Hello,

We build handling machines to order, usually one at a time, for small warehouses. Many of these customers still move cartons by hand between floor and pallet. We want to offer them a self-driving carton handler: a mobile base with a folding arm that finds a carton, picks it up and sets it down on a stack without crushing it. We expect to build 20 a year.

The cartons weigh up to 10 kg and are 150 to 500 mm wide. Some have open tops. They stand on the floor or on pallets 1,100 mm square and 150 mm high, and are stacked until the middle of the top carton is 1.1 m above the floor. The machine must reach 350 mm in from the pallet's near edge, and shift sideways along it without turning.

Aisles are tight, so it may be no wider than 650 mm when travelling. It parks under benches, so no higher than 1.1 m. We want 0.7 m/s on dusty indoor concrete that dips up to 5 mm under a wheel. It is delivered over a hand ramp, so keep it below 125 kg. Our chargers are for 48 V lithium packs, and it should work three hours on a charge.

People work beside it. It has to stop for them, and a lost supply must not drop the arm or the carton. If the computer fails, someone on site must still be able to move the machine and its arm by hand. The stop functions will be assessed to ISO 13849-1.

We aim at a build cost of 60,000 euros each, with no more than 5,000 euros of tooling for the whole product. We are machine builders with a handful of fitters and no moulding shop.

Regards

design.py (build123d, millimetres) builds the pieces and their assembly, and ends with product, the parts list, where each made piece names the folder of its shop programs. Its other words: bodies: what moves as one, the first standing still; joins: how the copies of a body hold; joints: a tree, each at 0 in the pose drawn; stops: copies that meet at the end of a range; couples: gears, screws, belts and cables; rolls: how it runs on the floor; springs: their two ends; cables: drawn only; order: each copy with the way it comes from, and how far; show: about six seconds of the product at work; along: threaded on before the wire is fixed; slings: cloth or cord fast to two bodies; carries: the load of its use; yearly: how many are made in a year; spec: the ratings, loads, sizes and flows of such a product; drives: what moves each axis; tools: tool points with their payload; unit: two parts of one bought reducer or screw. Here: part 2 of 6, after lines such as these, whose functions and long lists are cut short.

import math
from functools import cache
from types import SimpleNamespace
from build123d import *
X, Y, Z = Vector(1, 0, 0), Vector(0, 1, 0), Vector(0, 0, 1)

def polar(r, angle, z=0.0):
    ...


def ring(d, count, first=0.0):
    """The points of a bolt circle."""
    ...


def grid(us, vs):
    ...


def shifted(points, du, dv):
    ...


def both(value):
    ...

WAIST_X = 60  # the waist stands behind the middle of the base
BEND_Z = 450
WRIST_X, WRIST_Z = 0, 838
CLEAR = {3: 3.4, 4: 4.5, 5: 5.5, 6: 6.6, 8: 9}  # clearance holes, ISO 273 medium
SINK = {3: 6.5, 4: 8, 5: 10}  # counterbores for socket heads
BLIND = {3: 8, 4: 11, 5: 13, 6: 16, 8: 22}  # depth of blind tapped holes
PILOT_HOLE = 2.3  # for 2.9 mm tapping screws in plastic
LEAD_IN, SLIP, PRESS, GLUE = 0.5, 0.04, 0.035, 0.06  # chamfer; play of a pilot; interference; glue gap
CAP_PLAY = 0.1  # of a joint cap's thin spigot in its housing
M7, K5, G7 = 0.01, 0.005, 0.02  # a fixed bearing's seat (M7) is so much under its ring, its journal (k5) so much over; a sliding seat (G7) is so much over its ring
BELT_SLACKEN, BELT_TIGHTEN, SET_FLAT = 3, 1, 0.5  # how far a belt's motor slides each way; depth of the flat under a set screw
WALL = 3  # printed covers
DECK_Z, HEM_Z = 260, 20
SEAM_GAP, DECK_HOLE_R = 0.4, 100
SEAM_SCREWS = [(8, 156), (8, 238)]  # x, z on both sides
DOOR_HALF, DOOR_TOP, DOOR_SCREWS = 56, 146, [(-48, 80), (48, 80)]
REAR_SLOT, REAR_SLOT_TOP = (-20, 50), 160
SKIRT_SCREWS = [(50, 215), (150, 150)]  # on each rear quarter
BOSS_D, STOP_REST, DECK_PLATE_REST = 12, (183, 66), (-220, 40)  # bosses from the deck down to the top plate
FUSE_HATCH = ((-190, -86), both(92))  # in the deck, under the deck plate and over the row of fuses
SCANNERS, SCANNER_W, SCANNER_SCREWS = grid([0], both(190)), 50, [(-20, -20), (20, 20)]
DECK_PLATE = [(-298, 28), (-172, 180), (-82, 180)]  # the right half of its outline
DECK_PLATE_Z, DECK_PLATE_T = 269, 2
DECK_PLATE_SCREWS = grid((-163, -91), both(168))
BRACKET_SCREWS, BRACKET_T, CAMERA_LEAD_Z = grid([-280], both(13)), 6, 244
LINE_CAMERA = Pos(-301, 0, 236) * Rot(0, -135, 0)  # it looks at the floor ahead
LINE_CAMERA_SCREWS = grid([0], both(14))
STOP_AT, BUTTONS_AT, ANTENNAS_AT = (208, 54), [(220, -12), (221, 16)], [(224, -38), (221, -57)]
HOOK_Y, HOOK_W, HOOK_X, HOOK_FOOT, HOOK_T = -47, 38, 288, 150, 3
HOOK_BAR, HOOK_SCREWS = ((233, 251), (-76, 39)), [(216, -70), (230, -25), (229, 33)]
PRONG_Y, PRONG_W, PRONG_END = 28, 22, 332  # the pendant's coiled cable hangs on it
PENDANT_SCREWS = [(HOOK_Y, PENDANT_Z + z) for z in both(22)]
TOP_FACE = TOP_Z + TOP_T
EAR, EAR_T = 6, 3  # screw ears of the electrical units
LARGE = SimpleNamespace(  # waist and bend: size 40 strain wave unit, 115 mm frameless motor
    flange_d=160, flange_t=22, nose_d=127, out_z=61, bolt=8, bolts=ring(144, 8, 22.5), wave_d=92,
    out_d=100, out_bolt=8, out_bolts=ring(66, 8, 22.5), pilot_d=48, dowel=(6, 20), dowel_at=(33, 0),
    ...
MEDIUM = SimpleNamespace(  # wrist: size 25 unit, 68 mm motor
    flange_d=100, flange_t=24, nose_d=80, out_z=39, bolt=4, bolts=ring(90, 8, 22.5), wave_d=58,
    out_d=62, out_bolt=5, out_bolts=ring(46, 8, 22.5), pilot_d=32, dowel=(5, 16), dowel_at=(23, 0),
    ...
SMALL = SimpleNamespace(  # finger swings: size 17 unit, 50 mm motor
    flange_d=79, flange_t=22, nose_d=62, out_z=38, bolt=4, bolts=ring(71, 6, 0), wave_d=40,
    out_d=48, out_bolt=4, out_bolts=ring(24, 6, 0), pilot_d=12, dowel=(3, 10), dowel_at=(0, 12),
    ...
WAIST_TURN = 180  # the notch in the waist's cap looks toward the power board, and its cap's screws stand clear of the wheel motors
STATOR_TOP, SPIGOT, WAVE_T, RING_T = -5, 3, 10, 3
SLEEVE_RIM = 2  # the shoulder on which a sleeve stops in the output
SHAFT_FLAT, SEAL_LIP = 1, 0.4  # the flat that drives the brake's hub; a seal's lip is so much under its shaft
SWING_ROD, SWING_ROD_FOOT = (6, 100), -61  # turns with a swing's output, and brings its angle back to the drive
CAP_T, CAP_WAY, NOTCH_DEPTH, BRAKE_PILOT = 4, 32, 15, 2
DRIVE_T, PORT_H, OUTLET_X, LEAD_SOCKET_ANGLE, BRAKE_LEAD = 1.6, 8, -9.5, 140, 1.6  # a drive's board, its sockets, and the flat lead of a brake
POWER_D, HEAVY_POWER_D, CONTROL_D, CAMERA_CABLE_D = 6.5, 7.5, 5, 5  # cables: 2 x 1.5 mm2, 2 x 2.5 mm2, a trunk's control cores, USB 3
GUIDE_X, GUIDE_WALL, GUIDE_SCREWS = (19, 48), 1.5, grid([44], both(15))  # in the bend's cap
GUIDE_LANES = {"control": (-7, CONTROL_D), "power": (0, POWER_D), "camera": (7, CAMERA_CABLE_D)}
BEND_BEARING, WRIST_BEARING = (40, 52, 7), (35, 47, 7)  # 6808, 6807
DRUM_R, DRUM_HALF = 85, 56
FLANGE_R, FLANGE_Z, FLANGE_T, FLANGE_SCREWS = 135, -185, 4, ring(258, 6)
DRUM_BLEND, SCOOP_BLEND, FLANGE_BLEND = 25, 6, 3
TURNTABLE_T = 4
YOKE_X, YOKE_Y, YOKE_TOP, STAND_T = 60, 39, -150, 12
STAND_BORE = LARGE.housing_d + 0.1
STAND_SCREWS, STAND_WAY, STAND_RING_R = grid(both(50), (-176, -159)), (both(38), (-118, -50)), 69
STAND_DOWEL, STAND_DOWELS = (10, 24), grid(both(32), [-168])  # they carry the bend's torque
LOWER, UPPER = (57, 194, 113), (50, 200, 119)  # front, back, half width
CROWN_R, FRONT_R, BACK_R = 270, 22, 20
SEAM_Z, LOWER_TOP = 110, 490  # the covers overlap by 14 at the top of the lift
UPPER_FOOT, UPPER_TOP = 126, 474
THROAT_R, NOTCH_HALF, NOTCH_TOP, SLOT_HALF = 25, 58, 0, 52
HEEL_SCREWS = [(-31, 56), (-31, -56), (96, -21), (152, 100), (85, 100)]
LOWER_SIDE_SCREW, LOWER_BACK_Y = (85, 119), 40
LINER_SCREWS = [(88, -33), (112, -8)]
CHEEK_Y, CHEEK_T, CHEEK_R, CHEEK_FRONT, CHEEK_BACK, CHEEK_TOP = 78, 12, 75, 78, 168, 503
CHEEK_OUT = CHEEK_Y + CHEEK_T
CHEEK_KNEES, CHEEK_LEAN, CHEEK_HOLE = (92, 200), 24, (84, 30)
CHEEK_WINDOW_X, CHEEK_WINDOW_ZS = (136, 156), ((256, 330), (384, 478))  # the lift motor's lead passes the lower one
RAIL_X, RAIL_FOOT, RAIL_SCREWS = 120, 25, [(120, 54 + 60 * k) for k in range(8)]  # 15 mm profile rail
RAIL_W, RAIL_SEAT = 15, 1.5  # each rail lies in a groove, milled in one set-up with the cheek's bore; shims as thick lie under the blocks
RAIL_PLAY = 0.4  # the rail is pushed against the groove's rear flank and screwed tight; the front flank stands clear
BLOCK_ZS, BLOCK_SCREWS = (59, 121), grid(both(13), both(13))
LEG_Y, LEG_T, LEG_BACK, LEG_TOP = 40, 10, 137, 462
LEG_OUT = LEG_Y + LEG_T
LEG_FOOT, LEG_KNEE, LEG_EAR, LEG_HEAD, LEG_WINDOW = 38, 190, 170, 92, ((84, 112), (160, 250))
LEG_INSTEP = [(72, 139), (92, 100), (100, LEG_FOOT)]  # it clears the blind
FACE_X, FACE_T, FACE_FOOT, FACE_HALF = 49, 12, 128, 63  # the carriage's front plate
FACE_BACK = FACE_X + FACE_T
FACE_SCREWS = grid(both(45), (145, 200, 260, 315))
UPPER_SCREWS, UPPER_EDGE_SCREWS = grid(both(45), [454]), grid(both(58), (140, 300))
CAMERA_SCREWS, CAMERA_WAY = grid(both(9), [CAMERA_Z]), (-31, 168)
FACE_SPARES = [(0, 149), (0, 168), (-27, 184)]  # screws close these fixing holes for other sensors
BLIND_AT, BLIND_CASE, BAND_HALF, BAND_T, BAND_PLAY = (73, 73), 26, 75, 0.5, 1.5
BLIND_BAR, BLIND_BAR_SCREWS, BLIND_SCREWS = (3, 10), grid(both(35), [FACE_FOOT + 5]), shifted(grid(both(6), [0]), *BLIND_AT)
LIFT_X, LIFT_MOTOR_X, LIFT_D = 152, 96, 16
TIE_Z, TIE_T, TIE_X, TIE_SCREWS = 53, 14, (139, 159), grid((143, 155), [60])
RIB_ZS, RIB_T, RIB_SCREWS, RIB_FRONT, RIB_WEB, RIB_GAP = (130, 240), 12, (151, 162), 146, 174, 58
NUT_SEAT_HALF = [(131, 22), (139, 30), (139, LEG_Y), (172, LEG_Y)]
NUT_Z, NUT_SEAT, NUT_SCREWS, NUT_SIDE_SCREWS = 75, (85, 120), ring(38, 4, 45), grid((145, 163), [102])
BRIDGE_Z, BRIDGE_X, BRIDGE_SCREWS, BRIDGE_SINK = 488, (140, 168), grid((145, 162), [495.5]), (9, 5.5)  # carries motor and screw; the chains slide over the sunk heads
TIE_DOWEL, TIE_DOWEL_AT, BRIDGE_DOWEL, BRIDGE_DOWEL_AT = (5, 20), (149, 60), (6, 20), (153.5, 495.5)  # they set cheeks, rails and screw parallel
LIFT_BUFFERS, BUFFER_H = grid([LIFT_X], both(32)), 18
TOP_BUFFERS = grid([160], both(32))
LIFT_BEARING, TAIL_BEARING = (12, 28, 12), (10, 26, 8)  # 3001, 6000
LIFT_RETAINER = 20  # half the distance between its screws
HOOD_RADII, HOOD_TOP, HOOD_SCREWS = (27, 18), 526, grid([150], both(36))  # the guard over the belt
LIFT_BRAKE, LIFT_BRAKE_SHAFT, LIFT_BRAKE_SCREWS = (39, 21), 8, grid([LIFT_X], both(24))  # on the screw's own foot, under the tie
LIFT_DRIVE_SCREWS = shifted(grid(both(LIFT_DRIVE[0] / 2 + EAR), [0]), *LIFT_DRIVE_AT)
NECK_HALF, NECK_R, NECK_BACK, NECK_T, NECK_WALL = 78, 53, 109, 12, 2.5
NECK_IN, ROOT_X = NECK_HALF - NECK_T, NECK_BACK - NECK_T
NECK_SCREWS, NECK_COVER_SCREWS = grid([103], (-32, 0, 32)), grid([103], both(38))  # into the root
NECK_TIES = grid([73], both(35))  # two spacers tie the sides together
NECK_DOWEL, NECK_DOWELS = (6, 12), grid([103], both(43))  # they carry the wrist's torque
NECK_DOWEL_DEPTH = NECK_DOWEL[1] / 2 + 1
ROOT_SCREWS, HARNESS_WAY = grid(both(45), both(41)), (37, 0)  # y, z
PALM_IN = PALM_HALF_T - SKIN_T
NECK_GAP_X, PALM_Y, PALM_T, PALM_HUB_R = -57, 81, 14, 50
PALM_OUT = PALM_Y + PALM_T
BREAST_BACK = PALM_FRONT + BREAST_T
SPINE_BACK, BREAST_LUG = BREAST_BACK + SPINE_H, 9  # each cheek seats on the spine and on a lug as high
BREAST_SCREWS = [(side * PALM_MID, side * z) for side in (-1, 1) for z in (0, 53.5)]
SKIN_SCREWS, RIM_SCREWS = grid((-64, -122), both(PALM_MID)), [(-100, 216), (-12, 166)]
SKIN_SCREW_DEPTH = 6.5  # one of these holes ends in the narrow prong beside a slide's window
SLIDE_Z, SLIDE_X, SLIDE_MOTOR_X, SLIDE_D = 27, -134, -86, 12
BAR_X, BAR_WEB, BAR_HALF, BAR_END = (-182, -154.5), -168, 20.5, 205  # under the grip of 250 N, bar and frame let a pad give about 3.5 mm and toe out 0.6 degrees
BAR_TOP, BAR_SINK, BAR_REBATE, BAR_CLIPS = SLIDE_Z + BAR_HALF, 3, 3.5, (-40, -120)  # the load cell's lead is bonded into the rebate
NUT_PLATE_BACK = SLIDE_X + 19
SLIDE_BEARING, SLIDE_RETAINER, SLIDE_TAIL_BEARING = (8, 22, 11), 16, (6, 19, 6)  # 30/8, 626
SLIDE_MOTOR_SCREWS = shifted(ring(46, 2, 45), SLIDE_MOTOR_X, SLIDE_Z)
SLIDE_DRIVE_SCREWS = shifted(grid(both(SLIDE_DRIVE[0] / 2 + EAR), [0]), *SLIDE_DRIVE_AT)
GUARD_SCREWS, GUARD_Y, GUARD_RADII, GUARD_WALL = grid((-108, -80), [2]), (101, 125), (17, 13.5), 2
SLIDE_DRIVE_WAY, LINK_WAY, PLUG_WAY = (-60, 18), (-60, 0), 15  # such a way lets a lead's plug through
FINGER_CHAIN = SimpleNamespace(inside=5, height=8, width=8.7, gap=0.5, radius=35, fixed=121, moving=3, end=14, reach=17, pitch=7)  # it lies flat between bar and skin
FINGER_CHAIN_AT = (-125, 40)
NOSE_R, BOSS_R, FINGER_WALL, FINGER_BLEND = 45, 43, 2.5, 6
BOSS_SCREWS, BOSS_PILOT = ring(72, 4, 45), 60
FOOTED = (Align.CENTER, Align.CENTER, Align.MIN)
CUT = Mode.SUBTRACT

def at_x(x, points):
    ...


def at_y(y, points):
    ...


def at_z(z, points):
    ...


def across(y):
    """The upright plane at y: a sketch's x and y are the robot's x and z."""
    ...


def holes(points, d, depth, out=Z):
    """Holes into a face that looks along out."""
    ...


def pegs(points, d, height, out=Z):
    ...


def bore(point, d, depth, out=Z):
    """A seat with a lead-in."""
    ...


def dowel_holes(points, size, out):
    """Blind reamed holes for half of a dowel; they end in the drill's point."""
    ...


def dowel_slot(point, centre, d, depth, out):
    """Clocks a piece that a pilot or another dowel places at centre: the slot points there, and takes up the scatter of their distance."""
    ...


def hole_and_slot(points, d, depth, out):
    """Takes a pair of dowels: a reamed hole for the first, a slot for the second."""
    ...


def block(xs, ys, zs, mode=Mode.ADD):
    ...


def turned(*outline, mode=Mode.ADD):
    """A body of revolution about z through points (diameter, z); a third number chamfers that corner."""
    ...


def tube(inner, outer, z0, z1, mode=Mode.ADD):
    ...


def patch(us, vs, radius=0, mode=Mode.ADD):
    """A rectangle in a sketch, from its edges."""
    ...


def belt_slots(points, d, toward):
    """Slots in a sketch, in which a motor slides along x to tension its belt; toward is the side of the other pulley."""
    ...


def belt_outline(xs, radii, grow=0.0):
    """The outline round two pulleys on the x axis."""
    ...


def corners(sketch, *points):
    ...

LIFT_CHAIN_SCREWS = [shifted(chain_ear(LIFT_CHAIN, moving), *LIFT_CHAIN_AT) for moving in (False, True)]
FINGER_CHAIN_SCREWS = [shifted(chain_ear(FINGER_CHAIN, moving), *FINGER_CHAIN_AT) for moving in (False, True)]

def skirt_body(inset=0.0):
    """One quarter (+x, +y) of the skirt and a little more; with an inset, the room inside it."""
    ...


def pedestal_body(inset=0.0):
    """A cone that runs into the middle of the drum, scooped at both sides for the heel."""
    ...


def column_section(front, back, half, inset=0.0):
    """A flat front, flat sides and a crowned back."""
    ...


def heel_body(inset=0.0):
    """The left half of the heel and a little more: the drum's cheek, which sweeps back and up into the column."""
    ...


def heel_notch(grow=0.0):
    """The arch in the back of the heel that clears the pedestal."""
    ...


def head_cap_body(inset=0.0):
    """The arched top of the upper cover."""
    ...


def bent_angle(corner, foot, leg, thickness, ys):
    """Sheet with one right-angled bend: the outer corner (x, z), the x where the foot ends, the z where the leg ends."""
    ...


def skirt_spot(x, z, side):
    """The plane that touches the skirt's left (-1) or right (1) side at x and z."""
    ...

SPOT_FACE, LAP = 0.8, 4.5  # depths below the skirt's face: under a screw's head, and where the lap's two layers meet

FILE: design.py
def skirt_quarter(sx, sy):
    """The shell of one quarter, with its part of the deck."""
    turn = Rot(0, 0, {(1, 1): 0, (-1, 1): 90, (-1, -1): 180, (1, -1): 270}[sx, sy])
    with BuildPart() as shell:
        add(turn * skirt_body())
        block((sx * SEAM_GAP / 2, sx * 400), (sy * SEAM_GAP / 2 * (sx > 0), sy * 400), (HEM_Z, DECK_Z), Mode.INTERSECT)
        with BuildPart(mode=CUT):
            add(turn * skirt_body(WALL))
            block(both(400), both(400), (DECK_Z - WALL, DECK_Z + 5), CUT)
        holes([(WAIST_X, 0, DECK_Z)], 2 * DECK_HOLE_R, WALL)
        half = SCANNER_W / 2 + 1
        block(both(half), (sy * (SCANNERS[1][1] - half), sy * (SCANNERS[1][1] + half)), (DECK_Z - WALL, DECK_Z), CUT)
        if sy < 0:
            extrude(door_outline(SEAM_GAP), 150, dir=-Y, mode=CUT)
    return shell.part


def door_outline(grow=0.0):
    with BuildSketch(across(-220)) as outline:
        patch(both(DOOR_HALF + grow), (-20, DOOR_TOP + grow), 12 + grow)
    return outline.sketch


def lap_tab(spot, way):
    """A tab behind the neighbouring panel, rooted in this one on the side way; a tapping screw goes into it."""
    with Locations(spot):
        with Locations((way * 8, 0, -LAP - 4)):
            Box(32, 14, 8)
        with Locations((way * 18, 0, -4)):
            Box(12, 14, 4.5)
        Cylinder(PILOT_HOLE / 2, 40, mode=CUT)


def lap_pad(spot):
    """The pad and the hole of a panel that lies on a lap tab."""
    with Locations(spot):
        with Locations((0, 0, -LAP)):
            Cylinder(6, LAP - 1.5, align=FOOTED)
        Cylinder(CLEAR[3] / 2, 20, mode=CUT)
        with Locations((0, 0, -SPOT_FACE)):
            Cylinder(3.3, 4, align=FOOTED, mode=CUT)


def deck_bosses(points):
    pegs(at_z(TOP_FACE, points), BOSS_D, DECK_Z - TOP_FACE - 1)
    holes(at_z(DECK_Z, points), CLEAR[4], DECK_Z - TOP_FACE)


def front_skirt(side):
    # the front half is printed as two quarters and bonded
    with BuildPart() as skirt:
        add(skirt_quarter(-1, side))
        deck_bosses([p for p in DECK_PLATE_SCREWS if p[1] * side > 0])
        pegs([(DECK_PLATE_REST[0], side * DECK_PLATE_REST[1], TOP_FACE)], BOSS_D, DECK_PLATE_Z - TOP_FACE)  # steadies the point of the deck plate
        for x, z in SEAM_SCREWS:
            lap_tab(skirt_spot(x, z, side), -1)
        if side < 0:
            lap_tab(skirt_spot(*DOOR_SCREWS[0], side), -1)
        holes([(-270, 0, CAMERA_LEAD_Z)], 7, 30, -X)
        with BuildSketch(Plane.XY.offset(DECK_Z)):
            patch(*FUSE_HATCH, 15)
        extrude(amount=-WALL, mode=CUT)
    return skirt.part


def rear_skirt(side):
    with BuildPart() as skirt:
        add(skirt_quarter(1, side))
        deck_bosses([(x, side * y) for x, y in SKIRT_SCREWS] + [p for p in HOOK_SCREWS if p[1] * side > 0])
        for x, z in SEAM_SCREWS:
            lap_pad(skirt_spot(x, z, side))
        with BuildSketch(Plane.YZ.offset(250)):
            patch(REAR_SLOT, (-20, REAR_SLOT_TOP), 10)
        extrude(amount=80, mode=CUT)
        if side < 0:
            lap_tab(skirt_spot(*DOOR_SCREWS[1], side), 1)
            holes(at_z(DECK_Z, ANTENNAS_AT), 6.6, WALL)
        else:
            holes([(*STOP_AT, DECK_Z)], 22.4, WALL)  # 22 mm panel hole
            pegs([(*STOP_REST, TOP_FACE)], BOSS_D, DECK_Z - TOP_FACE - 1)  # takes the blow on the stop button
        holes([(*BUTTONS_AT[side > 0], DECK_Z)], 12.4, WALL)
    return skirt.part


def make_front_left_skirt():
    return front_skirt(-1)


def make_front_right_skirt():
    return front_skirt(1)


def make_rear_left_skirt():
    return rear_skirt(-1)


def make_rear_right_skirt():
    return rear_skirt(1)


def make_door():
    turn = Rot(0, 0, 270)
    with BuildPart() as door:
        extrude(door_outline(), 150, dir=-Y)
        block(both(100), (-400, 0), (-30, HEM_Z), CUT)
        add(turn * skirt_body(), mode=Mode.INTERSECT)
        add(turn * skirt_body(WALL), mode=CUT)
        for x, z in DOOR_SCREWS:
            lap_pad(skirt_spot(x, z, -1))
    return door.part


def make_deck_plate():
    with BuildPart() as plate:
        with BuildSketch(Plane.XY.offset(DECK_PLATE_Z)) as outline:
            Polygon(*DECK_PLATE, *[(x, -y) for x, y in DECK_PLATE[::-1]], align=None)
            fillet(outline.vertices(), 5)
        extrude(amount=DECK_PLATE_T, dir=Z)
        holes(at_z(DECK_PLATE_Z, DECK_PLATE_SCREWS), CLEAR[4], DECK_PLATE_T, -Z)
        holes(at_z(DECK_PLATE_Z, BRACKET_SCREWS), CLEAR[3], DECK_PLATE_T, -Z)
    return plate.part


def make_camera_bracket():
    """Sits on the point of the deck plate and hangs the line camera below it."""
    top, tip = DECK_PLATE_Z + DECK_PLATE_T, DECK_PLATE[0][0]
    with BuildPart() as bracket:
        with BuildSketch(Plane.XY.offset(top)):
            patch((tip - 8, tip + 28), both(21), 6)
        extrude(amount=BRACKET_T)
        block((tip - 8, tip + 8), both(7), (top, top + 14))
        block((tip - 8, tip - 0.5), both(10), (LINE_CAMERA.position.Z + 4.5, top))
        with BuildSketch(Plane(LINE_CAMERA)):
            RectangleRounded(18, 38, 4)
        extrude(amount=-4)
        holes(at_z(top + BRACKET_T, BRACKET_SCREWS), CLEAR[3], BRACKET_T)
        with Locations(LINE_CAMERA):
            holes(at_z(0, LINE_CAMERA_SCREWS), CLEAR[3], 4)
    return bracket.part


def make_pendant_hook():
    """Screwed through the deck to the top plate; it carries the pendant box and the coil of its cable."""
    (front, back), _ = HOOK_BAR
    with BuildPart() as hook:
        bent_angle((HOOK_X, DECK_Z + HOOK_T), front, HOOK_FOOT, HOOK_T, (HOOK_Y - HOOK_W / 2, HOOK_Y + HOOK_W / 2))
        with BuildSketch(Plane.XY.offset(DECK_Z)):
            patch(*HOOK_BAR, 3)
            patch((front, PRONG_END), (PRONG_Y - PRONG_W / 2, PRONG_Y + PRONG_W / 2), 10)
            for x, y in HOOK_SCREWS:
                patch((x - BOSS_D / 2, back), (y - BOSS_D / 2, y + BOSS_D / 2), 5)
        extrude(amount=HOOK_T)
        holes(at_z(DECK_Z + HOOK_T, HOOK_SCREWS), CLEAR[4], HOOK_T)
        holes(at_x(HOOK_X, PENDANT_SCREWS), CLEAR[4], HOOK_T, X)
    return hook.part


# ---------------------------------------------------------------- the made pieces of a rotary joint
def brake_foot(j):
    return j.bulkhead[1] - j.brake_t


def drive_face(j):
    return brake_foot(j) - j.drive_lift


def wave_foot(j):
    return j.rear_seal[2] - SPIGOT + 1


def front_bearing_z(j):
    return wave_foot(j) + WAVE_T + 2


def front_seal_z(j):
    return front_bearing_z(j) + j.bearing[2] + 1


def shaft_nose(j):
    return front_seal_z(j) + j.front_seal[2] + 1


def ring_shoulder(j, k):
    """The shoulder on which the motor's encoder ring (0) or the output's (1) stops."""
    return brake_foot(j) - 1 - k * (RING_T + 1)


def lead_at(j):
    return (0, j.lead_way[1])


def brake_screws(j):
    return ring(j.brake_circle, 3)


def drive_screws(j):
    return ring(j.brake_circle, 3, 60)


def drive_back(j):
    return drive_face(j) - DRIVE_T


def cap_screws(j):
    return ring((j.housing_d + j.rear_bore) / 2, 4, 45)


def motor_rooms(j, end):
    """The inner outline of a motor housing from its rear end up: brake room, the brake's pilot, bearing seat, stator seat."""
    (front, back), (_, outer, width) = j.bulkhead, j.bearing
    return [(j.rear_bore, end, LEAD_IN), (j.rear_bore, back - BRAKE_PILOT), (j.brake_d, back - BRAKE_PILOT, LEAD_IN), (j.brake_d, back),
            (outer - M7, back, LEAD_IN), (outer - M7, back + width), (outer - 3, back + width), (outer - 3, front),
            (j.stator_d - 4, front), (j.stator_d - 4, j.stator_end), (j.stator_d + GLUE, j.stator_end), (j.stator_d + GLUE, 0, LEAD_IN)]


def bulkhead_holes(j):
    front, back = j.bulkhead
    holes(at_z(front, brake_screws(j)), 3, front - back)
    holes([(*lead_at(j), front)], j.lead_way[0], front - back + BRAKE_PILOT)


def motor_housing(j):
    with BuildPart() as housing:
        turned(*motor_rooms(j, -j.length), (j.flange_d, 0), (j.flange_d, -j.collar), (j.housing_d - SLIP, -j.collar), (j.housing_d - SLIP, -j.length, LEAD_IN))
        holes(at_z(0, j.bolts), CLEAR[j.bolt], j.collar)
        bulkhead_holes(j)
        holes(at_z(-j.length, cap_screws(j)), 3, BLIND[3], -Z)
    return housing.part


def shaft_flat(j):
    return (j.bearing[0] - 1) / 2 - SHAFT_FLAT


def rotor_shaft(j):
    """From behind: the encoder ring, the brake's hub, the fixed bearing, the magnets, the rear seal, the wave generator, the front bearing and the front seal."""
    journal, _, width = j.bearing
    step, back, collar, rear = ring_shoulder(j, 0), j.bulkhead[1], j.rear_seal[0], journal + K5 if j.sleeve else journal - G7
    with BuildPart() as shaft:
        turned((j.shaft_bore, step - RING_T), (journal - 4 + PRESS, step - RING_T, 0.3), (journal - 4 + PRESS, step), (journal - 1 - SLIP, step, 0.2), (journal - 1 - SLIP, back),
               (rear, back + LEAD_IN), (rear, back + width), (j.rotor_bore - GLUE, back + width, 0.3), (j.rotor_bore - GLUE, STATOR_TOP - 3),
               (collar, STATOR_TOP - 3, LEAD_IN), (collar, wave_foot(j)), (journal + 2 + PRESS, wave_foot(j)), (journal + 2 + PRESS, front_bearing_z(j), 0.3),
               (journal + K5, front_bearing_z(j)), (journal + K5, shaft_nose(j), LEAD_IN), (j.shaft_bore, shaft_nose(j)))
        block((shaft_flat(j), journal), both(journal), (step, back), CUT)
    return shaft.part


def joint_sleeve(j):
    """It slides into the output up to its rim, shields the cables from the rotor and carries the output's encoder ring."""
    (inner, outer), top, step = j.sleeve, j.out_z + SPIGOT, ring_shoulder(j, 1)
    seat, head = max(top - 20, shaft_nose(j) + 1), j.anvil_way + 2 * SLEEVE_RIM
    with BuildPart() as sleeve:
        turned((inner, step - RING_T), (outer - 1.5 + PRESS, step - RING_T, 0.3), (outer - 1.5 + PRESS, step), (outer, step), (outer, seat), (j.anvil_way - SLIP, seat, LEAD_IN),
               (j.anvil_way - SLIP, j.out_z), (head, j.out_z), (head, top), (inner, top, LEAD_IN))
    return sleeve.part


def joint_cap(j, way, *trunnion):
    """A cup over the drive, notched for the plugged trunk; way is the cable's bore, trunnion the outline of what stands out behind."""
    face, spigot, back = -j.length, j.rear_bore - CAP_PLAY, j.cap_floor - CAP_T
    with BuildPart() as cap:
        turned((way, j.cap_floor, LEAD_IN), (j.rear_bore - 4, j.cap_floor), (j.rear_bore - 4, face + SPIGOT), (spigot, face + SPIGOT, LEAD_IN), (spigot, face), (j.housing_d - 0.4, face),
               (j.housing_d - 0.4, back), *trunnion)
        block((0, j.housing_d), both(j.notch), (face - NOTCH_DEPTH, face + SPIGOT), CUT)
        holes(at_z(face, cap_screws(j)), CLEAR[3], face - back)
    return cap.part


def make_large_housing():
    return motor_housing(LARGE)


def make_large_shaft():
    return rotor_shaft(LARGE)


def make_large_sleeve():
    return joint_sleeve(LARGE)


def make_waist_cap():
    return joint_cap(LARGE, CAP_WAY, (CAP_WAY, LARGE.cap_floor - CAP_T, LEAD_IN))


def make_bend_cap():
    back, journal = LARGE.cap_floor - CAP_T, BEND_BEARING[0]
    shoulder = LARGE.out_z - 2 * CHEEK_Y
    end = shoulder - BEND_BEARING[2] - 1
    with BuildPart() as cap:
        add(joint_cap(LARGE, CAP_WAY, (journal + 3.5, back), (journal + 3.5, shoulder), (journal + K5, shoulder), (journal + K5, end, LEAD_IN), (CAP_WAY, end, LEAD_IN)))
        holes(at_z(LARGE.cap_floor, GUIDE_SCREWS), 3, CAP_T)
    return cap.part


def make_cable_guide():
    """Holds the cables that cross the bend against the cap's floor, z = 0: they stay off the drive, and twist only beyond it."""
    side, d = GUIDE_LANES["camera"]
    with BuildPart() as guide:
        block(GUIDE_X, both(side + d / 2 + GUIDE_WALL), (0, POWER_D + GUIDE_WALL))
        with BuildSketch():
            patch((GUIDE_SCREWS[0][0] - 4, GUIDE_X[1]), both(GUIDE_SCREWS[1][1] + 4))
        extrude(amount=GUIDE_WALL)
        for y, d in GUIDE_LANES.values():
            block(GUIDE_X, (y - d / 2, y + d / 2), (0, d), CUT)
        holes(at_z(GUIDE_WALL, GUIDE_SCREWS), CLEAR[3], GUIDE_WALL)
    return guide.part


def make_wrist_housing():
    return motor_housing(MEDIUM)


def make_wrist_shaft():
    return rotor_shaft(MEDIUM)


def make_wrist_sleeve():
    return joint_sleeve(MEDIUM)


def make_wrist_cap():
    """Its back stands clear of the right neck side, which seats on root and ties and holds the trunnion by its bore alone."""
    back, journal = MEDIUM.cap_floor - CAP_T, WRIST_BEARING[0]
    shoulder = MEDIUM.out_z - 2 * PALM_Y
    end = shoulder - WRIST_BEARING[2] - 1
    return joint_cap(MEDIUM, 26, (journal + 4 - SLIP, back), (journal + 4 - SLIP, shoulder, 0.3), (journal + K5, shoulder), (journal + K5, end, LEAD_IN), (26, end, LEAD_IN))


def make_finger_boss():
    """The round boss of a finger is the housing of its swing joint."""
    j, mouth = SMALL, SMALL.out_z - 1
    with BuildPart() as boss:
        turned(*motor_rooms(j, -j.length - SPIGOT), (j.flange_d + 0.4, 0), (j.flange_d + 0.4, mouth, LEAD_IN), (2 * BOSS_R, mouth, LEAD_IN), (2 * BOSS_R, -j.length, LEAD_IN),
               (BOSS_PILOT - SLIP, -j.length), (BOSS_PILOT - SLIP, -j.length - SPIGOT, LEAD_IN))
        holes(at_z(0, j.bolts), j.bolt, BLIND[j.bolt])
        bulkhead_holes(j)
        holes(at_z(-j.length, BOSS_SCREWS), 4, BLIND[4], -Z)
    return boss.part


def make_swing_shaft():
    return rotor_shaft(SMALL)


# ---------------------------------------------------------------- the bought pieces of a rotary joint
def reducer_case(j):
    """Circular spline and the outer ring of the crossed-roller bearing, with its seal. Its rear bore takes a shaft seal."""
    top, race, seat, ledge = j.out_z - 1, j.flange_t + 3, j.rear_seal[1], wave_foot(j) - 1
    with BuildPart() as case:
        turned((seat, -SPIGOT, 0.3), (j.stator_d, -SPIGOT, 0.3), (j.stator_d, 0), (j.flange_d, 0), (j.flange_d, j.flange_t), (j.nose_d - SLIP, j.flange_t),
               (j.nose_d - SLIP, top, LEAD_IN), (j.out_d + 0.1, top), (j.out_d + 0.1, top - 4), (j.out_d + 8.1, top - 4), (j.out_d + 8.1, race),
               (j.wave_d + 4, race), (j.wave_d + 4, ledge + 0.6), (j.wave_d + 0.6, ledge + 0.6), (j.wave_d + 0.6, ledge), (seat, ledge))
        holes(at_z(j.flange_t, j.bolts), CLEAR[j.bolt], j.flange_t)
    return case.part


def reducer_output(j):
    """Flexspline and output flange, with the seats of the input's front bearing and seal."""
    top, race, way = j.out_z - 1, j.flange_t + 3, j.anvil_way if j.sleeve else SWING_ROD[0] - M7
    room, (d, seal_d, seal_w), floor = front_bearing_z(j) - 1, j.front_seal, shaft_nose(j) + 1
    with BuildPart() as output:
        turned((j.wave_d + 0.2, wave_foot(j)), (j.wave_d + 3, wave_foot(j)), (j.wave_d + 3, race + 0.05), (j.out_d + 8, race + 0.05), (j.out_d + 8, top - 4.05), (j.out_d, top - 4.05),
               (j.out_d, j.out_z), (j.pilot_d - SLIP, j.out_z), (j.pilot_d - SLIP, j.out_z + SPIGOT, LEAD_IN), (0, j.out_z + SPIGOT), (0, floor), (d + 2, floor),
               (d + 2, front_seal_z(j) + seal_w), (seal_d, front_seal_z(j) + seal_w), (seal_d, front_seal_z(j)), (j.bearing[1] + G7, front_seal_z(j)), (j.bearing[1] + G7, room, LEAD_IN), (j.wave_d + 0.2, room))
        holes(at_z(j.out_z, j.out_bolts), j.out_bolt, BLIND[j.out_bolt])
        holes([(*j.dowel_at, j.out_z)], j.dowel[0], j.dowel[1] / 2)
        if j.sleeve:
            holes([(0, 0, j.out_z + SPIGOT)], way + 2 * SLEEVE_RIM + 0.4, SPIGOT)
            bore((0, 0, j.out_z), way, j.out_z - floor)
        else:
            bore((0, 0, floor), way, SWING_ROD_FOOT + SWING_ROD[1] - floor, -Z)
    return output.part


def shaft_seal(d, outer, width):
    """A rubber-cased lip seal that stands on z = 0."""
    with BuildPart() as seal:
        turned((d + 1, 0), (outer, 0, 0.3), (outer, width, 0.3), (d + 1, width), (d - SEAL_LIP, 0.6 * width), (d - SEAL_LIP, 0.4 * width))
    return seal.part


def plain_ring(inner, outer, z0, z1):
    with BuildPart() as part:
        tube(inner, outer, z0, z1)
    return part.part


def shaft_ring(inner, outer, z0, z1):
    """A ring whose bore has a lead-in at both ends."""
    with BuildPart() as part:
        turned((inner, z0, 0.3), (outer, z0), (outer, z1), (inner, z1, 0.3))
    return part.part


def dowel(d, length):
    with BuildPart() as pin:
        turned((0, 0), (d, 0, 0.3), (d, length, 0.3), (0, length))
    return pin.part


def dowel_place(j):
    """The dowel clocks a link on the reducer's output."""
    return Pos(*j.dowel_at, j.out_z - j.dowel[1] / 2)


def wave_generator(j):
    return shaft_ring(j.bearing[0] + 2, j.wave_d, wave_foot(j), wave_foot(j) + WAVE_T)


def stator(j):
    with BuildPart() as part:
        turned((j.gap_d, j.stator_end), (j.stator_d, j.stator_end, LEAD_IN), (j.stator_d, STATOR_TOP), (j.gap_d, STATOR_TOP))
    return part.part


def rotor(j):
    return shaft_ring(j.rotor_bore, j.gap_d - 1, j.stator_end + 3, STATOR_TOP - 3)


def brake_body(j):
    """It sits in a pilot and has three screws of its own; the drive is screwed to its foot."""
    top, foot, hub = j.bulkhead[1], brake_foot(j), j.bearing[0] + 2.5
    disc = j.brake_circle - 10
    with BuildPart() as body:
        turned((hub + 1, top), (j.brake_d - SLIP, top, 0.3), (j.brake_d - SLIP, foot), (hub + 1, foot), (hub + 1, foot + 3), (disc + 1, foot + 3), (disc + 1, foot + 6), (hub + 1, foot + 6))
        holes([(0, 0, top)], j.bearing[1] - 3, 1)
        holes(at_z(top, brake_screws(j)), CLEAR[3], j.brake_t)
        holes(at_z(foot, drive_screws(j)), 3, BLIND[3], -Z)
        holes([(*lead_at(j), top)], j.lead_way[0], j.brake_t)  # an open notch for the stator's lead
    return body.part


def brake_disc(j):
    """Its hub slips onto the shaft's flat, between the bearing and the encoder ring."""
    foot = brake_foot(j)
    with BuildPart() as disc:
        add(shaft_ring(j.bearing[0] - 1, j.bearing[0] + 2.5, ring_shoulder(j, 0), j.bulkhead[1]))
        with BuildPart():
            tube(0, j.bearing[0], foot + 0.5, j.bulkhead[1] - 0.5)
            block((shaft_flat(j) + SLIP / 2, j.brake_d), both(j.brake_d), (foot, 0), Mode.INTERSECT)
        tube(j.bearing[0] + 2, j.brake_circle - 10, foot + 3.2, foot + 5.8)
    return disc.part


def motor_encoder_ring(j):
    return shaft_ring(j.bearing[0] - 4, j.bearing[0] + 10, ring_shoulder(j, 0) - RING_T, ring_shoulder(j, 0))


def output_encoder_ring(j):
    return shaft_ring(j.sleeve[1] - 1.5, j.sleeve[1] + 10, ring_shoulder(j, 1) - RING_T, ring_shoulder(j, 1))


def output_encoder_magnet(j):
    """A cap that bottoms on the end of the swing's rod; the drive reads it on the axis."""
    with BuildPart() as cap:
        turned((0, drive_face(j) + 1), (10, drive_face(j) + 1), (10, ring_shoulder(j, 1)), (SWING_ROD[0] - M7, ring_shoulder(j, 1), 0.3), (SWING_ROD[0] - M7, SWING_ROD_FOOT), (0, SWING_ROD_FOOT))
    return cap.part


def lead_runs(j):
    """The stator's lead and the brake's: its thickness, where it comes round the drive's rim, and the mouth of its socket."""
    return [(d, Vector(0, side * r), polar(0.35 * j.drive_d, side * LEAD_SOCKET_ANGLE)) for d, side, r in ((j.lead, 1, j.lead_way[1]), (BRAKE_LEAD, -1, j.brake_circle / 2))]


def joint_drive(j):
    """A round servo drive on three spacers. It reads both encoders, and has sockets for the trunk, the stator, the brake and what follows."""
    face, back, hole, head, (mouth, width) = drive_face(j), drive_back(j), j.sleeve[0] if j.sleeve else 0, j.bearing[0] / 2 + 5, j.port
    with BuildPart() as drive:
        tube(hole, j.drive_d, back, face)
        pegs(at_z(face, drive_screws(j)), 6, j.drive_lift)
        block((head - 3.5, head), both(3), (face - 1, ring_shoulder(j, 0) - RING_T - 0.8))
        for y in j.ports:
            block((mouth - width, mouth), (y - width / 2, y + width / 2), (back - PORT_H, back))
        for d, rim, at in lead_runs(j):
            with Locations(Plane(origin=at + Z * back, x_dir=at - rim, z_dir=-Z).location):
                Box(7, 3 * d + 2, PORT_H, align=(Align.MIN, Align.CENTER, Align.MIN))
            block(both(j.lead_way[0] / 2), (math.copysign(j.brake_circle / 2 - 3, rim.Y), 2 * rim.Y), (back, face), CUT)
        if j is not LARGE:
            block((OUTLET_X - 3.5, OUTLET_X + 3.5), both(4), (back - PORT_H, back))
        holes(at_z(face + j.drive_lift, drive_screws(j)), CLEAR[3], j.drive_lift + DRIVE_T)
    return drive.part


def bearing_rings(bore_d, outer, width):
    """Inner and outer ring of a ball bearing, standing on z = 0."""
    split = bore_d + 0.32 * (outer - bore_d)
    with BuildPart() as outer_ring:
        turned((split + 0.1, 0), (outer, 0, 0.3), (outer, width, 0.3), (split + 0.1, width))
    return shaft_ring(bore_d, split, 0, width), outer_ring.part


# ---------------------------------------------------------------- pedestal
def make_turntable():
    top = FLANGE_Z
    with BuildPart() as disc:
        pegs([(0, 0, top)], 2 * FLANGE_R, TURNTABLE_T, -Z)
        holes([(0, 0, top)], LARGE.pilot_d + 0.3, TURNTABLE_T)
        holes(at_z(top, LARGE.out_bolts), CLEAR[8], TURNTABLE_T)
        holes([polar(LARGE.dowel_at[0], WAIST_TURN, top)], CLEAR[LARGE.dowel[0]], TURNTABLE_T)
        holes(at_z(top, FLANGE_SCREWS), 3, TURNTABLE_T)
    return disc.part


def make_yoke_block():
    height = YOKE_TOP - FLANGE_Z
    with BuildPart() as yoke:
        block(both(YOKE_X), both(YOKE_Y), (FLANGE_Z, YOKE_TOP))
        bore((0, 0, YOKE_TOP), 40, height)
        holes(at_z(YOKE_TOP, LARGE.out_bolts), CLEAR[8], height)
        holes([polar(LARGE.dowel_at[0], WAIST_TURN, YOKE_TOP)], LARGE.dowel[0], height)
        for side in (-1, 1):
            holes(at_y(side * YOKE_Y, STAND_SCREWS), 8, BLIND[8] + 2, side * Y)
        dowel_holes(at_y(-YOKE_Y, STAND_DOWELS), STAND_DOWEL, -Y)
    return yoke.part


def stand_blank(side):
    with BuildSketch(across(side * YOKE_Y)) as outline:
        Circle(LARGE.flange_d / 2)
        patch(both(YOKE_X), (FLANGE_Z, 0))
        fillet([v for v in outline.vertices() if FLANGE_Z + 1 < v.Y < -1], 30)
    extrude(outline.sketch, STAND_T, dir=side * Y)
    holes(at_y(side * YOKE_Y, STAND_SCREWS), CLEAR[8], STAND_T, -side * Y)

def make_left_stand():
    """The bend's reducer is bolted into it."""
    with BuildPart() as stand:
        stand_blank(-1)
        bore((0, -YOKE_Y, 0), LARGE.nose_d, STAND_T, Y)
        holes(at_y(-YOKE_Y, LARGE.bolts), LARGE.bolt, STAND_T, Y)
        hole_and_slot(at_y(-YOKE_Y, STAND_DOWELS), STAND_DOWEL[0], STAND_T, Y)
    return stand.part


def make_right_stand():
    """It slips over the far end of the bend's motor housing."""
    with BuildPart() as stand:
        stand_blank(1)
        bore((0, YOKE_Y, 0), STAND_BORE, STAND_T, -Y)
        with BuildSketch(across(YOKE_Y)) as way:
            patch(*STAND_WAY)
            Circle(STAND_RING_R, mode=CUT)
            fillet(way.vertices(), 5)
        extrude(amount=STAND_T, dir=Y, mode=CUT)
    return stand.part


@cache
def pedestal_shell():
    """The whole cover, from which the front and the rear half are cut."""
    with BuildPart() as cover:
        add(pedestal_body())
        pegs([(0, 0, FLANGE_Z)], 2 * FLANGE_R, FLANGE_T)
        fillet([edge for edge in cover.edges().filter_by_position(Axis.Z, FLANGE_Z + FLANGE_T - 0.1, FLANGE_Z + FLANGE_T + 0.1) if (edge @ 0).length < math.hypot(FLANGE_R, FLANGE_Z + FLANGE_T) - 1], FLANGE_BLEND)
        add(pedestal_body(WALL), mode=CUT)
        holes([(0, DRUM_R, 0)], 2 * (DRUM_R - WALL) - 1, 2 * DRUM_R, Y)
        holes(at_z(FLANGE_Z + FLANGE_T, FLANGE_SCREWS), CLEAR[3], FLANGE_T)
    return cover.part


def pedestal_half(side):
    with BuildPart() as half:
        add(pedestal_shell())
        block((side * SEAM_GAP / 2, side * 200), both(200), both(200), Mode.INTERSECT)
    return half.part


def make_front_pedestal_cover():
    return pedestal_half(-1)


def make_rear_pedestal_cover():
    return pedestal_half(1)


# ---------------------------------------------------------------- column
RIB_SIDE_SCREWS = [(x, z) for z in RIB_ZS for x in RIB_SCREWS]


def cheek_blank(side):
    """A side of the column: it turns on the bend joint and carries one rail of the lift."""
    sweep = (CHEEK_BACK**2 + SEAM_Z**2 - CHEEK_R**2) / (2 * (CHEEK_BACK - CHEEK_R))
    low = Vector(sweep - CHEEK_BACK, -SEAM_Z).normalized() * CHEEK_R
    high, inner = polar(CHEEK_R, 62), side * CHEEK_Y
    with BuildSketch(across(inner)) as outline:
        with BuildLine():
            TangentArc((CHEEK_BACK, SEAM_Z), low, tangent=(0, -1))
            ThreePointArc(low, (-CHEEK_R, 0), high)
            Polyline(high, *grid([CHEEK_FRONT], CHEEK_KNEES), (CHEEK_FRONT + CHEEK_LEAN, CHEEK_TOP), (CHEEK_BACK, CHEEK_TOP), (CHEEK_BACK, SEAM_Z))
        make_face()
        for zs in CHEEK_WINDOW_ZS:
            patch(CHEEK_WINDOW_X, zs, 8, CUT)
        with Locations(CHEEK_HOLE):
            Circle(20, mode=CUT)
    extrude(outline.sketch, CHEEK_T, dir=side * Y)
    with BuildSketch(across(inner)) as groove:
        patch((RAIL_X - RAIL_W / 2 - RAIL_PLAY, RAIL_X + RAIL_W / 2), (RAIL_FOOT - 7, CHEEK_TOP + 20), 7)
    extrude(groove.sketch, RAIL_SEAT, dir=side * Y, mode=CUT)
    holes(at_y(inner, RAIL_SCREWS), 4, CHEEK_T, -side * Y)
    holes(at_y(inner, [TIE_DOWEL_AT]), TIE_DOWEL[0], CHEEK_T, -side * Y)
    holes(at_y(inner, [BRIDGE_DOWEL_AT]), BRIDGE_DOWEL[0], CHEEK_T, -side * Y)
    holes(at_y(inner, TIE_SCREWS + RIB_SIDE_SCREWS), CLEAR[4], CHEEK_T, -side * Y)
    holes(at_y(inner, BRIDGE_SCREWS), CLEAR[5], CHEEK_T, -side * Y)
    holes(at_y(side * CHEEK_OUT, BRIDGE_SCREWS), *BRIDGE_SINK, side * Y)
    holes(at_y(inner, HEEL_SCREWS + [LOWER_SIDE_SCREW] + LIFT_CHAIN_SCREWS[0]), 3, CHEEK_T, -side * Y)
    holes(at_y(inner, LINER_SCREWS + BLIND_SCREWS), CLEAR[3], CHEEK_T, -side * Y)


def make_left_cheek():
    with BuildPart() as cheek:
        cheek_blank(-1)
        bore((0, -CHEEK_Y, 0), LARGE.pilot_d, CHEEK_T, Y)
        holes(at_y(-CHEEK_Y, LARGE.out_bolts), CLEAR[8], CHEEK_T, Y)
        dowel_slot((0, -CHEEK_Y, -LARGE.dowel_at[0]), (0, -CHEEK_Y, 0), LARGE.dowel[0], CHEEK_T, Y)
    return cheek.part


def make_right_cheek():
    _, outer, width = BEND_BEARING
    with BuildPart() as cheek:
        cheek_blank(1)
        bore((0, CHEEK_Y, 0), outer - M7, width, -Y)
        holes([(0, CHEEK_Y, 0)], outer - 4, CHEEK_T, -Y)
        holes(at_y(CHEEK_Y, LIFT_DRIVE_SCREWS), 3, CHEEK_T, -Y)
    return cheek.part


def make_tie():
    """Joins the cheeks low down, steadies the foot of the ball screw and carries its brake."""
    top, (_, outer, width) = TIE_Z + TIE_T, TAIL_BEARING
    with BuildPart() as tie:
        with BuildSketch(Plane.XY.offset(TIE_Z)) as outline:
            patch(TIE_X, both(CHEEK_Y))
            with Locations((LIFT_X, 0)):
                Circle(19)
            fillet([v for v in outline.vertices() if 1 < abs(v.Y) < 25], 8)
        extrude(amount=TIE_T)
        bore((LIFT_X, 0, top), outer - M7, width)
        holes([(LIFT_X, 0, top)], outer - 4, TIE_T)
        holes(at_z(top, LIFT_BUFFERS), 4, TIE_T)
        holes(at_z(top, LIFT_BRAKE_SCREWS), 3, TIE_T)
        for side in (-1, 1):
            dowel_holes(at_y(side * CHEEK_Y, [TIE_DOWEL_AT]), (TIE_DOWEL[0], 2 * (TIE_DOWEL[1] - CHEEK_T)), side * Y)
            holes(at_y(side * CHEEK_Y, TIE_SCREWS), 4, BLIND[4], side * Y)
    return tie.part


def rib_back():
    """The x at which the lower cover's back screws enter a rib."""
    return LOWER[1] - CROWN_R + math.sqrt((CROWN_R - WALL) ** 2 - (LOWER_BACK_Y + 6) ** 2) - 1


def make_rib():
    """Joins the cheeks behind the carriage, and carries the back of the lower cover."""
    with BuildPart() as rib:
        with BuildSketch(Plane.XY.offset(-RIB_T / 2)):
            half = [(RIB_FRONT, CHEEK_Y), (rib_back() - 9, CHEEK_Y), (rib_back(), LOWER_BACK_Y + 6)]
            Polygon(*[(x, -y) for x, y in half], *half[::-1], align=None)
            patch((0, RIB_WEB), both(RIB_GAP), 7, CUT)
        extrude(amount=RIB_T)
        holes(at_x(rib_back(), grid(both(LOWER_BACK_Y), [0])), 3, rib_back() - RIB_WEB, X)
        for side in (-1, 1):
            holes(at_y(side * CHEEK_Y, grid(RIB_SCREWS, [0])), 4, BLIND[4], side * Y)
    return rib.part


LIFT_MOTOR_SCREWS = shifted(ring(70, 4, 45), LIFT_MOTOR_X, 0)  # 60 mm servo flange: 50 pilot, 70 circle
LIFT_RETAINER_SCREWS = grid([LIFT_X], both(LIFT_RETAINER))


def make_bridge():
    """Joins the cheeks at the top. The motor and the ball screw hang from it."""
    height, (_, outer, width) = CHEEK_TOP - BRIDGE_Z, LIFT_BEARING
    with BuildPart() as bridge:
        with BuildSketch(Plane.XY.offset(BRIDGE_Z)) as outline:
            patch(BRIDGE_X, both(CHEEK_Y))
            patch((LIFT_MOTOR_X - 31, LIFT_X), both(31), 4)
            with Locations((LIFT_X, 0)):
                Circle(21)
            fillet([v for v in outline.vertices() if abs(v.X - BRIDGE_X[1]) < 0.01 and abs(v.Y) < 21], 8)
            fillet(corners(outline, *grid([BRIDGE_X[0]], both(31))), 7)
            belt_slots([(LIFT_MOTOR_X, 0)], 50.4, 1)
            belt_slots(LIFT_MOTOR_SCREWS, CLEAR[4], 1)
        extrude(amount=height)
        bore((LIFT_X, 0, CHEEK_TOP), outer, width)
        holes([(LIFT_X, 0, CHEEK_TOP)], outer - 4, height)
        holes(at_z(CHEEK_TOP, LIFT_RETAINER_SCREWS + HOOD_SCREWS), 3, height)
        holes(at_z(CHEEK_TOP, TOP_BUFFERS), 4, height)
        for side in (-1, 1):
            holes(at_y(side * CHEEK_Y, BRIDGE_SCREWS), 5, BLIND[5], side * Y)
            dowel_holes(at_y(side * CHEEK_Y, [BRIDGE_DOWEL_AT]), (BRIDGE_DOWEL[0], 2 * (BRIDGE_DOWEL[1] - CHEEK_T)), side * Y)
    return bridge.part


def retainer(bearing, reach):
    """Holds a bearing's outer ring in its seat."""
    with BuildPart() as plate:
        with BuildSketch():
            SlotCenterToCenter(2 * reach, 10, rotation=90)
            Circle(bearing[1] / 2 + 2)
        extrude(amount=2)
        holes([(0, 0, 2)], bearing[1] - 4, 2)
        holes(at_z(2, grid([0], both(reach))), CLEAR[3], 2)
    return plate.part


def make_lift_retainer():
    return retainer(LIFT_BEARING, LIFT_RETAINER)


def make_belt_hood():
    """Keeps fingers and the cables out of the lift's belt."""
    axes, height, (x, y) = (LIFT_X, LIFT_MOTOR_X), HOOD_TOP - CHEEK_TOP, HOOD_SCREWS[1]
    with BuildPart() as hood:
        extrude(Plane.XY.offset(CHEEK_TOP) * belt_outline(axes, HOOD_RADII, GUARD_WALL), height, dir=Z)
        chamfer(hood.edges().group_by(Axis.Z)[-1], 1)
        block((x - 6, x + 6), both(y + 5), (CHEEK_TOP, CHEEK_TOP + EAR_T))
        extrude(Plane.XY.offset(CHEEK_TOP) * belt_outline(axes, HOOD_RADII), height - GUARD_WALL, dir=Z, mode=CUT)
        holes([(LIFT_X, 0, HOOD_TOP)], 23, GUARD_WALL)  # the pulley's hub
        holes(at_z(CHEEK_TOP, LIFT_MOTOR_SCREWS), 8 + 2 * BELT_SLACKEN, 5, -Z)  # the heads of the motor's screws
        holes(at_z(CHEEK_TOP + EAR_T, HOOD_SCREWS), CLEAR[3], EAR_T)
    return hood.part


NECK_Z = WRIST_Z - BEND_Z
LEG_BLOCK_SCREWS = [p for z in BLOCK_ZS for p in shifted(BLOCK_SCREWS, RAIL_X, z)]
FACE_ROOT_SCREWS = shifted(ROOT_SCREWS, 0, NECK_Z)


def make_leg():
    """A side of the carriage, from the guide blocks up to the neck; y = 0 is its middle."""
    neck_top, lip = NECK_Z + NECK_R + 5, UPPER[0] + WALL
    with BuildPart() as leg:
        with BuildSketch(across(LEG_T / 2)) as outline:
            ear = grid([LEG_BACK], NUT_SEAT)
            Polygon((FACE_BACK, LEG_INSTEP[0][1]), *LEG_INSTEP, (LEG_BACK, LEG_FOOT), ear[0], *grid([LEG_EAR], NUT_SEAT), ear[1], (LEG_BACK, LEG_KNEE),
                    (LEG_HEAD, LEG_TOP), (lip, LEG_TOP), (lip, neck_top), (FACE_BACK, neck_top), align=None)
            fillet(corners(outline.sketch_local, *ear, (LEG_BACK, LEG_FOOT), *LEG_INSTEP, (FACE_BACK, neck_top)), 4.5)
            patch((FACE_BACK - 8, FACE_BACK + 22), (NECK_Z - 10, NECK_Z + 10), 7, CUT)  # the harness passes here
            patch(*LEG_WINDOW, 12, CUT)
        extrude(amount=LEG_T, dir=-Y)
        holes(at_y(LEG_T / 2, LEG_BLOCK_SCREWS), CLEAR[4], LEG_T, Y)
        holes(at_y(LEG_T / 2, NUT_SIDE_SCREWS), CLEAR[5], LEG_T, Y)
        holes(at_y(LEG_T / 2, LIFT_CHAIN_SCREWS[1]), 3, LEG_T, Y)
        holes([(FACE_BACK, 0, z) for y, z in FACE_SCREWS if y > 0], 4, BLIND[4], -X)
        holes([(FACE_BACK, 0, z) for y, z in FACE_ROOT_SCREWS if y > 0], 5, BLIND[5] + 2, -X)
        holes([(lip, 0, UPPER_SCREWS[0][1])], 3, BLIND[3], -X)
    return leg.part


def make_block_shim():
    """Between a leg and its guide blocks. It is lapped to the gap that is measured between the rails, so that the carriage runs free."""
    with BuildPart() as shim:
        with BuildSketch(Plane.XZ):
            patch((RAIL_X - 17, RAIL_X + 17), (BLOCK_ZS[0] - 19, BLOCK_ZS[1] + 19), 2)
        extrude(amount=RAIL_SEAT / 2, both=True)
        holes(at_y(RAIL_SEAT / 2, LEG_BLOCK_SCREWS), CLEAR[4], RAIL_SEAT, Y)
    return shim.part


def make_carriage_plate():
    """The bare metal that shows in the front slot of the covers. The upper cover's edges are screwed to its lips."""
    zs, lip = (FACE_FOOT, NECK_Z + NECK_R), UPPER[0] + WALL
    with BuildPart() as plate:
        block((FACE_X, FACE_BACK), both(LEG_OUT), zs)
        block((lip, FACE_BACK), both(FACE_HALF), zs)
        holes(at_x(FACE_BACK, UPPER_EDGE_SCREWS), 3, FACE_BACK - lip, X)
        holes(at_x(FACE_BACK, FACE_SCREWS), CLEAR[4], FACE_T, X)
        holes(at_x(FACE_BACK, FACE_ROOT_SCREWS), CLEAR[5], FACE_T, X)
        holes(at_x(FACE_BACK, CAMERA_SCREWS), CLEAR[3], FACE_T, X)
        holes(at_x(FACE_BACK, FACE_SPARES), 4, FACE_T, X)
        holes(at_x(FACE_BACK, BLIND_BAR_SCREWS), 3, BLIND[3], X)
        holes(at_x(FACE_BACK, shifted([HARNESS_WAY], 0, NECK_Z)), 20, FACE_T, X)
        holes(at_x(FACE_BACK, [CAMERA_WAY]), PLUG_WAY, FACE_T, X)
    return plate.part


def make_nut_seat():
    low, high = NUT_SEAT
    with BuildPart() as seat:
        with BuildSketch(Plane.XY.offset(low)) as outline:
            left = [(x, -y) for x, y in NUT_SEAT_HALF]
            Polygon(*left, *NUT_SEAT_HALF[::-1], align=None)
            fillet(corners(outline, left[1], NUT_SEAT_HALF[1]), 10)
        extrude(amount=high - low)
        bore((LIFT_X, 0, low), 28.1, high - low, -Z)
        holes(at_z(low, shifted(NUT_SCREWS, LIFT_X, 0)), 5, BLIND[5], -Z)
        for side in (-1, 1):
            holes(at_y(side * LEG_Y, NUT_SIDE_SCREWS), 5, BLIND[5], side * Y)
    return seat.part


def cover_bosses(points, side):
    """Hollow bosses from a column cover's side down to the cheek; the screws' heads lie deep in them."""
    pegs(at_y(side * CHEEK_OUT, points), 11, LOWER[2] - CHEEK_OUT - 2, side * Y)
    holes(at_y(side * CHEEK_OUT, points), CLEAR[3], 30, -side * Y)
    holes(at_y(side * (CHEEK_OUT + 4), points), SINK[3], 30, -side * Y)


@cache
def make_left_heel_cover():
    with BuildPart() as cover:
        add(heel_body())
        block(both(300), (-200, -SEAM_GAP / 2), (-200, SEAM_Z), Mode.INTERSECT)
        add(heel_body(WALL), mode=CUT)
        extrude(heel_notch(WALL), 300, mode=CUT)
        block((-200, LOWER[0] + 8), both(NOTCH_HALF), both(200), CUT)
        cover_bosses(HEEL_SCREWS, -1)
    return cover.part


def make_right_heel_cover():
    with BuildPart() as cover:
        add(mirror(make_left_heel_cover(), Plane.XZ, mode=Mode.PRIVATE))
    return cover.part


def make_heel_liner():
    """The wall of the arch in the heel's back, on four lugs between the cheeks."""
    with BuildPart() as liner:
        extrude(heel_notch(WALL), 300)
        pegs(at_y(-CHEEK_Y, LINER_SCREWS), 9, CHEEK_Y / 2, Y)
        holes(at_y(-CHEEK_Y, LINER_SCREWS), PILOT_HOLE, 10, -Y)
        extrude(heel_notch(), 300, mode=CUT)
        block((LOWER[0] + 8, 300), (-200, 0), both(200), Mode.INTERSECT)
        add(heel_body(), mode=Mode.INTERSECT)
        holes([(0, DRUM_R, 0)], 2 * (DRUM_R + 3), 2 * DRUM_R, Y)
        mirror(about=Plane.XZ)
    return liner.part


def column_tube(sizes, foot, top):
    extrude(Plane.XY.offset(foot) * column_section(*sizes), top - foot)
    extrude(Plane.XY.offset(foot) * column_section(*sizes, WALL), top - foot, mode=CUT)


LOWER_BACK_SCREWS = grid(both(LOWER_BACK_Y), RIB_ZS)
LOWER_BACK_SEAT = rib_back() + 3


def make_lower_cover():
    with BuildPart() as cover:
        column_tube(LOWER, SEAM_Z + SEAM_GAP, LOWER_TOP)
        block((0, LOWER[0] + 8), both(FACE_HALF + 2), (0, LOWER_TOP), CUT)
        for side in (-1, 1):
            groove, zs = (LOWER[0] + WALL, FACE_BACK + BAND_T + BAND_PLAY), (SEAM_Z + SEAM_GAP, LOWER_TOP)
            block((groove[0], groove[1] + 1.5), (side * (FACE_HALF + 2), side * (BAND_HALF + BAND_PLAY + WALL)), zs)
            block(groove, (0, side * (BAND_HALF + BAND_PLAY)), zs, CUT)
            holes(at_y(side * LOWER[2], [LOWER_SIDE_SCREW]), CLEAR[3], WALL, side * Y)
        pegs(at_x(rib_back(), LOWER_BACK_SCREWS), 11, 3.5, X)
        holes(at_x(rib_back(), LOWER_BACK_SCREWS), CLEAR[3], 10, -X)
        holes(at_x(LOWER_BACK_SEAT, LOWER_BACK_SCREWS), SINK[3], 10, -X)
    return cover.part


def make_upper_cover():
    with BuildPart() as cover:
        column_tube(UPPER, UPPER_FOOT, UPPER_TOP)
        block((0, UPPER[0] + 8), both(SLOT_HALF), (0, NECK_Z + NECK_R + 0.5), CUT)
        holes(at_x(UPPER[0], UPPER_SCREWS + UPPER_EDGE_SCREWS), CLEAR[3], WALL, -X)
    return cover.part


def make_head_cap():
    # printed apart from the upper cover and bonded to it
    with BuildPart() as cap:
        add(head_cap_body())
        add(head_cap_body(WALL), mode=CUT)
    return cap.part


# ---------------------------------------------------------------- neck
def neck_outline(inset=0.0):
    with BuildSketch() as outline:
        Circle(NECK_R - inset)
        patch((0, NECK_BACK), both(NECK_R - inset))
    return outline.sketch


def make_neck_root():
    half = NECK_R - NECK_WALL
    with BuildPart() as root:
        block((ROOT_X, NECK_BACK), both(NECK_IN), both(half))
        holes(at_x(NECK_BACK, ROOT_SCREWS), CLEAR[5], NECK_T, X)
        holes(at_x(NECK_BACK, [HARNESS_WAY]), 18, NECK_T, X)
        for side in (-1, 1):
            holes(at_y(side * NECK_IN, NECK_SCREWS), 5, BLIND[5], side * Y)
            holes(at_z(side * half, NECK_COVER_SCREWS), 3, BLIND[3], side * Z)
        dowel_holes(at_y(-NECK_IN, NECK_DOWELS), NECK_DOWEL, -Y)
    return root.part


def neck_side_blank(side):
    extrude(across(side * NECK_IN) * neck_outline(), NECK_T, dir=side * Y)
    holes(at_y(side * NECK_HALF, NECK_SCREWS + NECK_TIES), CLEAR[5], NECK_T, side * Y)
    holes(at_y(side * NECK_HALF, NECK_SCREWS + NECK_TIES), SINK[5] - 1, 5.5, side * Y)


def make_left_neck_side():
    with BuildPart() as plate:
        neck_side_blank(-1)
        bore((0, -NECK_IN, 0), MEDIUM.nose_d, NECK_T, Y)
        holes(at_y(-NECK_IN, MEDIUM.bolts), MEDIUM.bolt, NECK_T, Y)
        hole_and_slot(at_y(-NECK_IN, NECK_DOWELS), NECK_DOWEL[0], NECK_DOWEL_DEPTH, Y)
    return plate.part


def make_right_neck_side():
    with BuildPart() as plate:
        neck_side_blank(1)
        bore((0, NECK_IN, 0), WRIST_BEARING[0] + 4, NECK_T, -Y)
        holes(at_y(NECK_IN, cap_screws(MEDIUM)), 7, 4, -Y)  # room for the heads of the cap's screws
    return plate.part


def make_neck_cover():
    with BuildPart() as cover:
        extrude(Plane.XZ * neck_outline(), NECK_IN - 0.2, both=True)
        extrude(Plane.XZ * neck_outline(NECK_WALL), NECK_IN, both=True, mode=CUT)
        holes(at_z(NECK_R, NECK_COVER_SCREWS), CLEAR[3], 2 * NECK_R)
    return cover.part


# ---------------------------------------------------------------- gripper body
SLIDE_RETAINER_SCREWS = grid([SLIDE_X], (SLIDE_Z - SLIDE_RETAINER, SLIDE_Z + SLIDE_RETAINER))


def palm_cheek_blank():
    """As it stands on the left: it carries the upper slide's motor and screw, and lets both bars through."""
    _, outer, width = SLIDE_BEARING
    with BuildSketch(across(-PALM_Y)) as outline:
        Circle(PALM_HUB_R)
        nose = polar(PALM_HUB_R, 70)
        back = nose.X - (PALM_IN - nose.Y) * math.tan(math.radians(70))
        Polygon((SPINE_BACK, -PALM_IN), (back, -PALM_IN), (nose.X, -nose.Y), (nose.X, nose.Y), (back, PALM_IN), (SPINE_BACK, PALM_IN), align=None)
        patch((BREAST_BACK - 9, BAR_X[1] + 4), (SLIDE_Z - 22, PALM_IN + 9), 4.5, CUT)
        patch((FINGER_CHAIN_SCREWS[0][0][0] - 9, FINGER_CHAIN_AT[0] + FINGER_CHAIN.radius + 9), (BAR_TOP, PALM_IN + 9), 4.5, CUT)  # the ledge for the chain's fixed end
        patch((BREAST_BACK - 9, NUT_PLATE_BACK + 2), (-SLIDE_Z - 22, -SLIDE_Z + 22), 4.5, CUT)
        belt_slots([(SLIDE_MOTOR_X, SLIDE_Z)], 30.4, -1)  # 40 mm servo flange: 30 pilot, 46 circle
        belt_slots(SLIDE_MOTOR_SCREWS, CLEAR[4], -1)
    extrude(outline.sketch, PALM_T, dir=-Y)
    bore((SLIDE_X, -PALM_OUT, SLIDE_Z), outer, width, -Y)
    holes([(SLIDE_X, -PALM_Y, SLIDE_Z)], outer - 4, PALM_T, Y)
    holes(at_y(-PALM_Y, SLIDE_RETAINER_SCREWS + SLIDE_DRIVE_SCREWS + GUARD_SCREWS), 3, PALM_T, Y)
    holes(at_y(-PALM_Y, [SLIDE_DRIVE_WAY, LINK_WAY]), PLUG_WAY, PALM_T, Y)
    holes(at_z(BAR_TOP, FINGER_CHAIN_SCREWS[0]), 3, BLIND[3])
    holes(at_x(SPINE_BACK, [p for p in BREAST_SCREWS if p[0] < 0]), 4, BLIND[4], -X)
    for side in (-1, 1):
        holes(at_z(side * PALM_IN, [p for p in SKIN_SCREWS if p[1] < 0]), 3, SKIN_SCREW_DEPTH, side * Z)
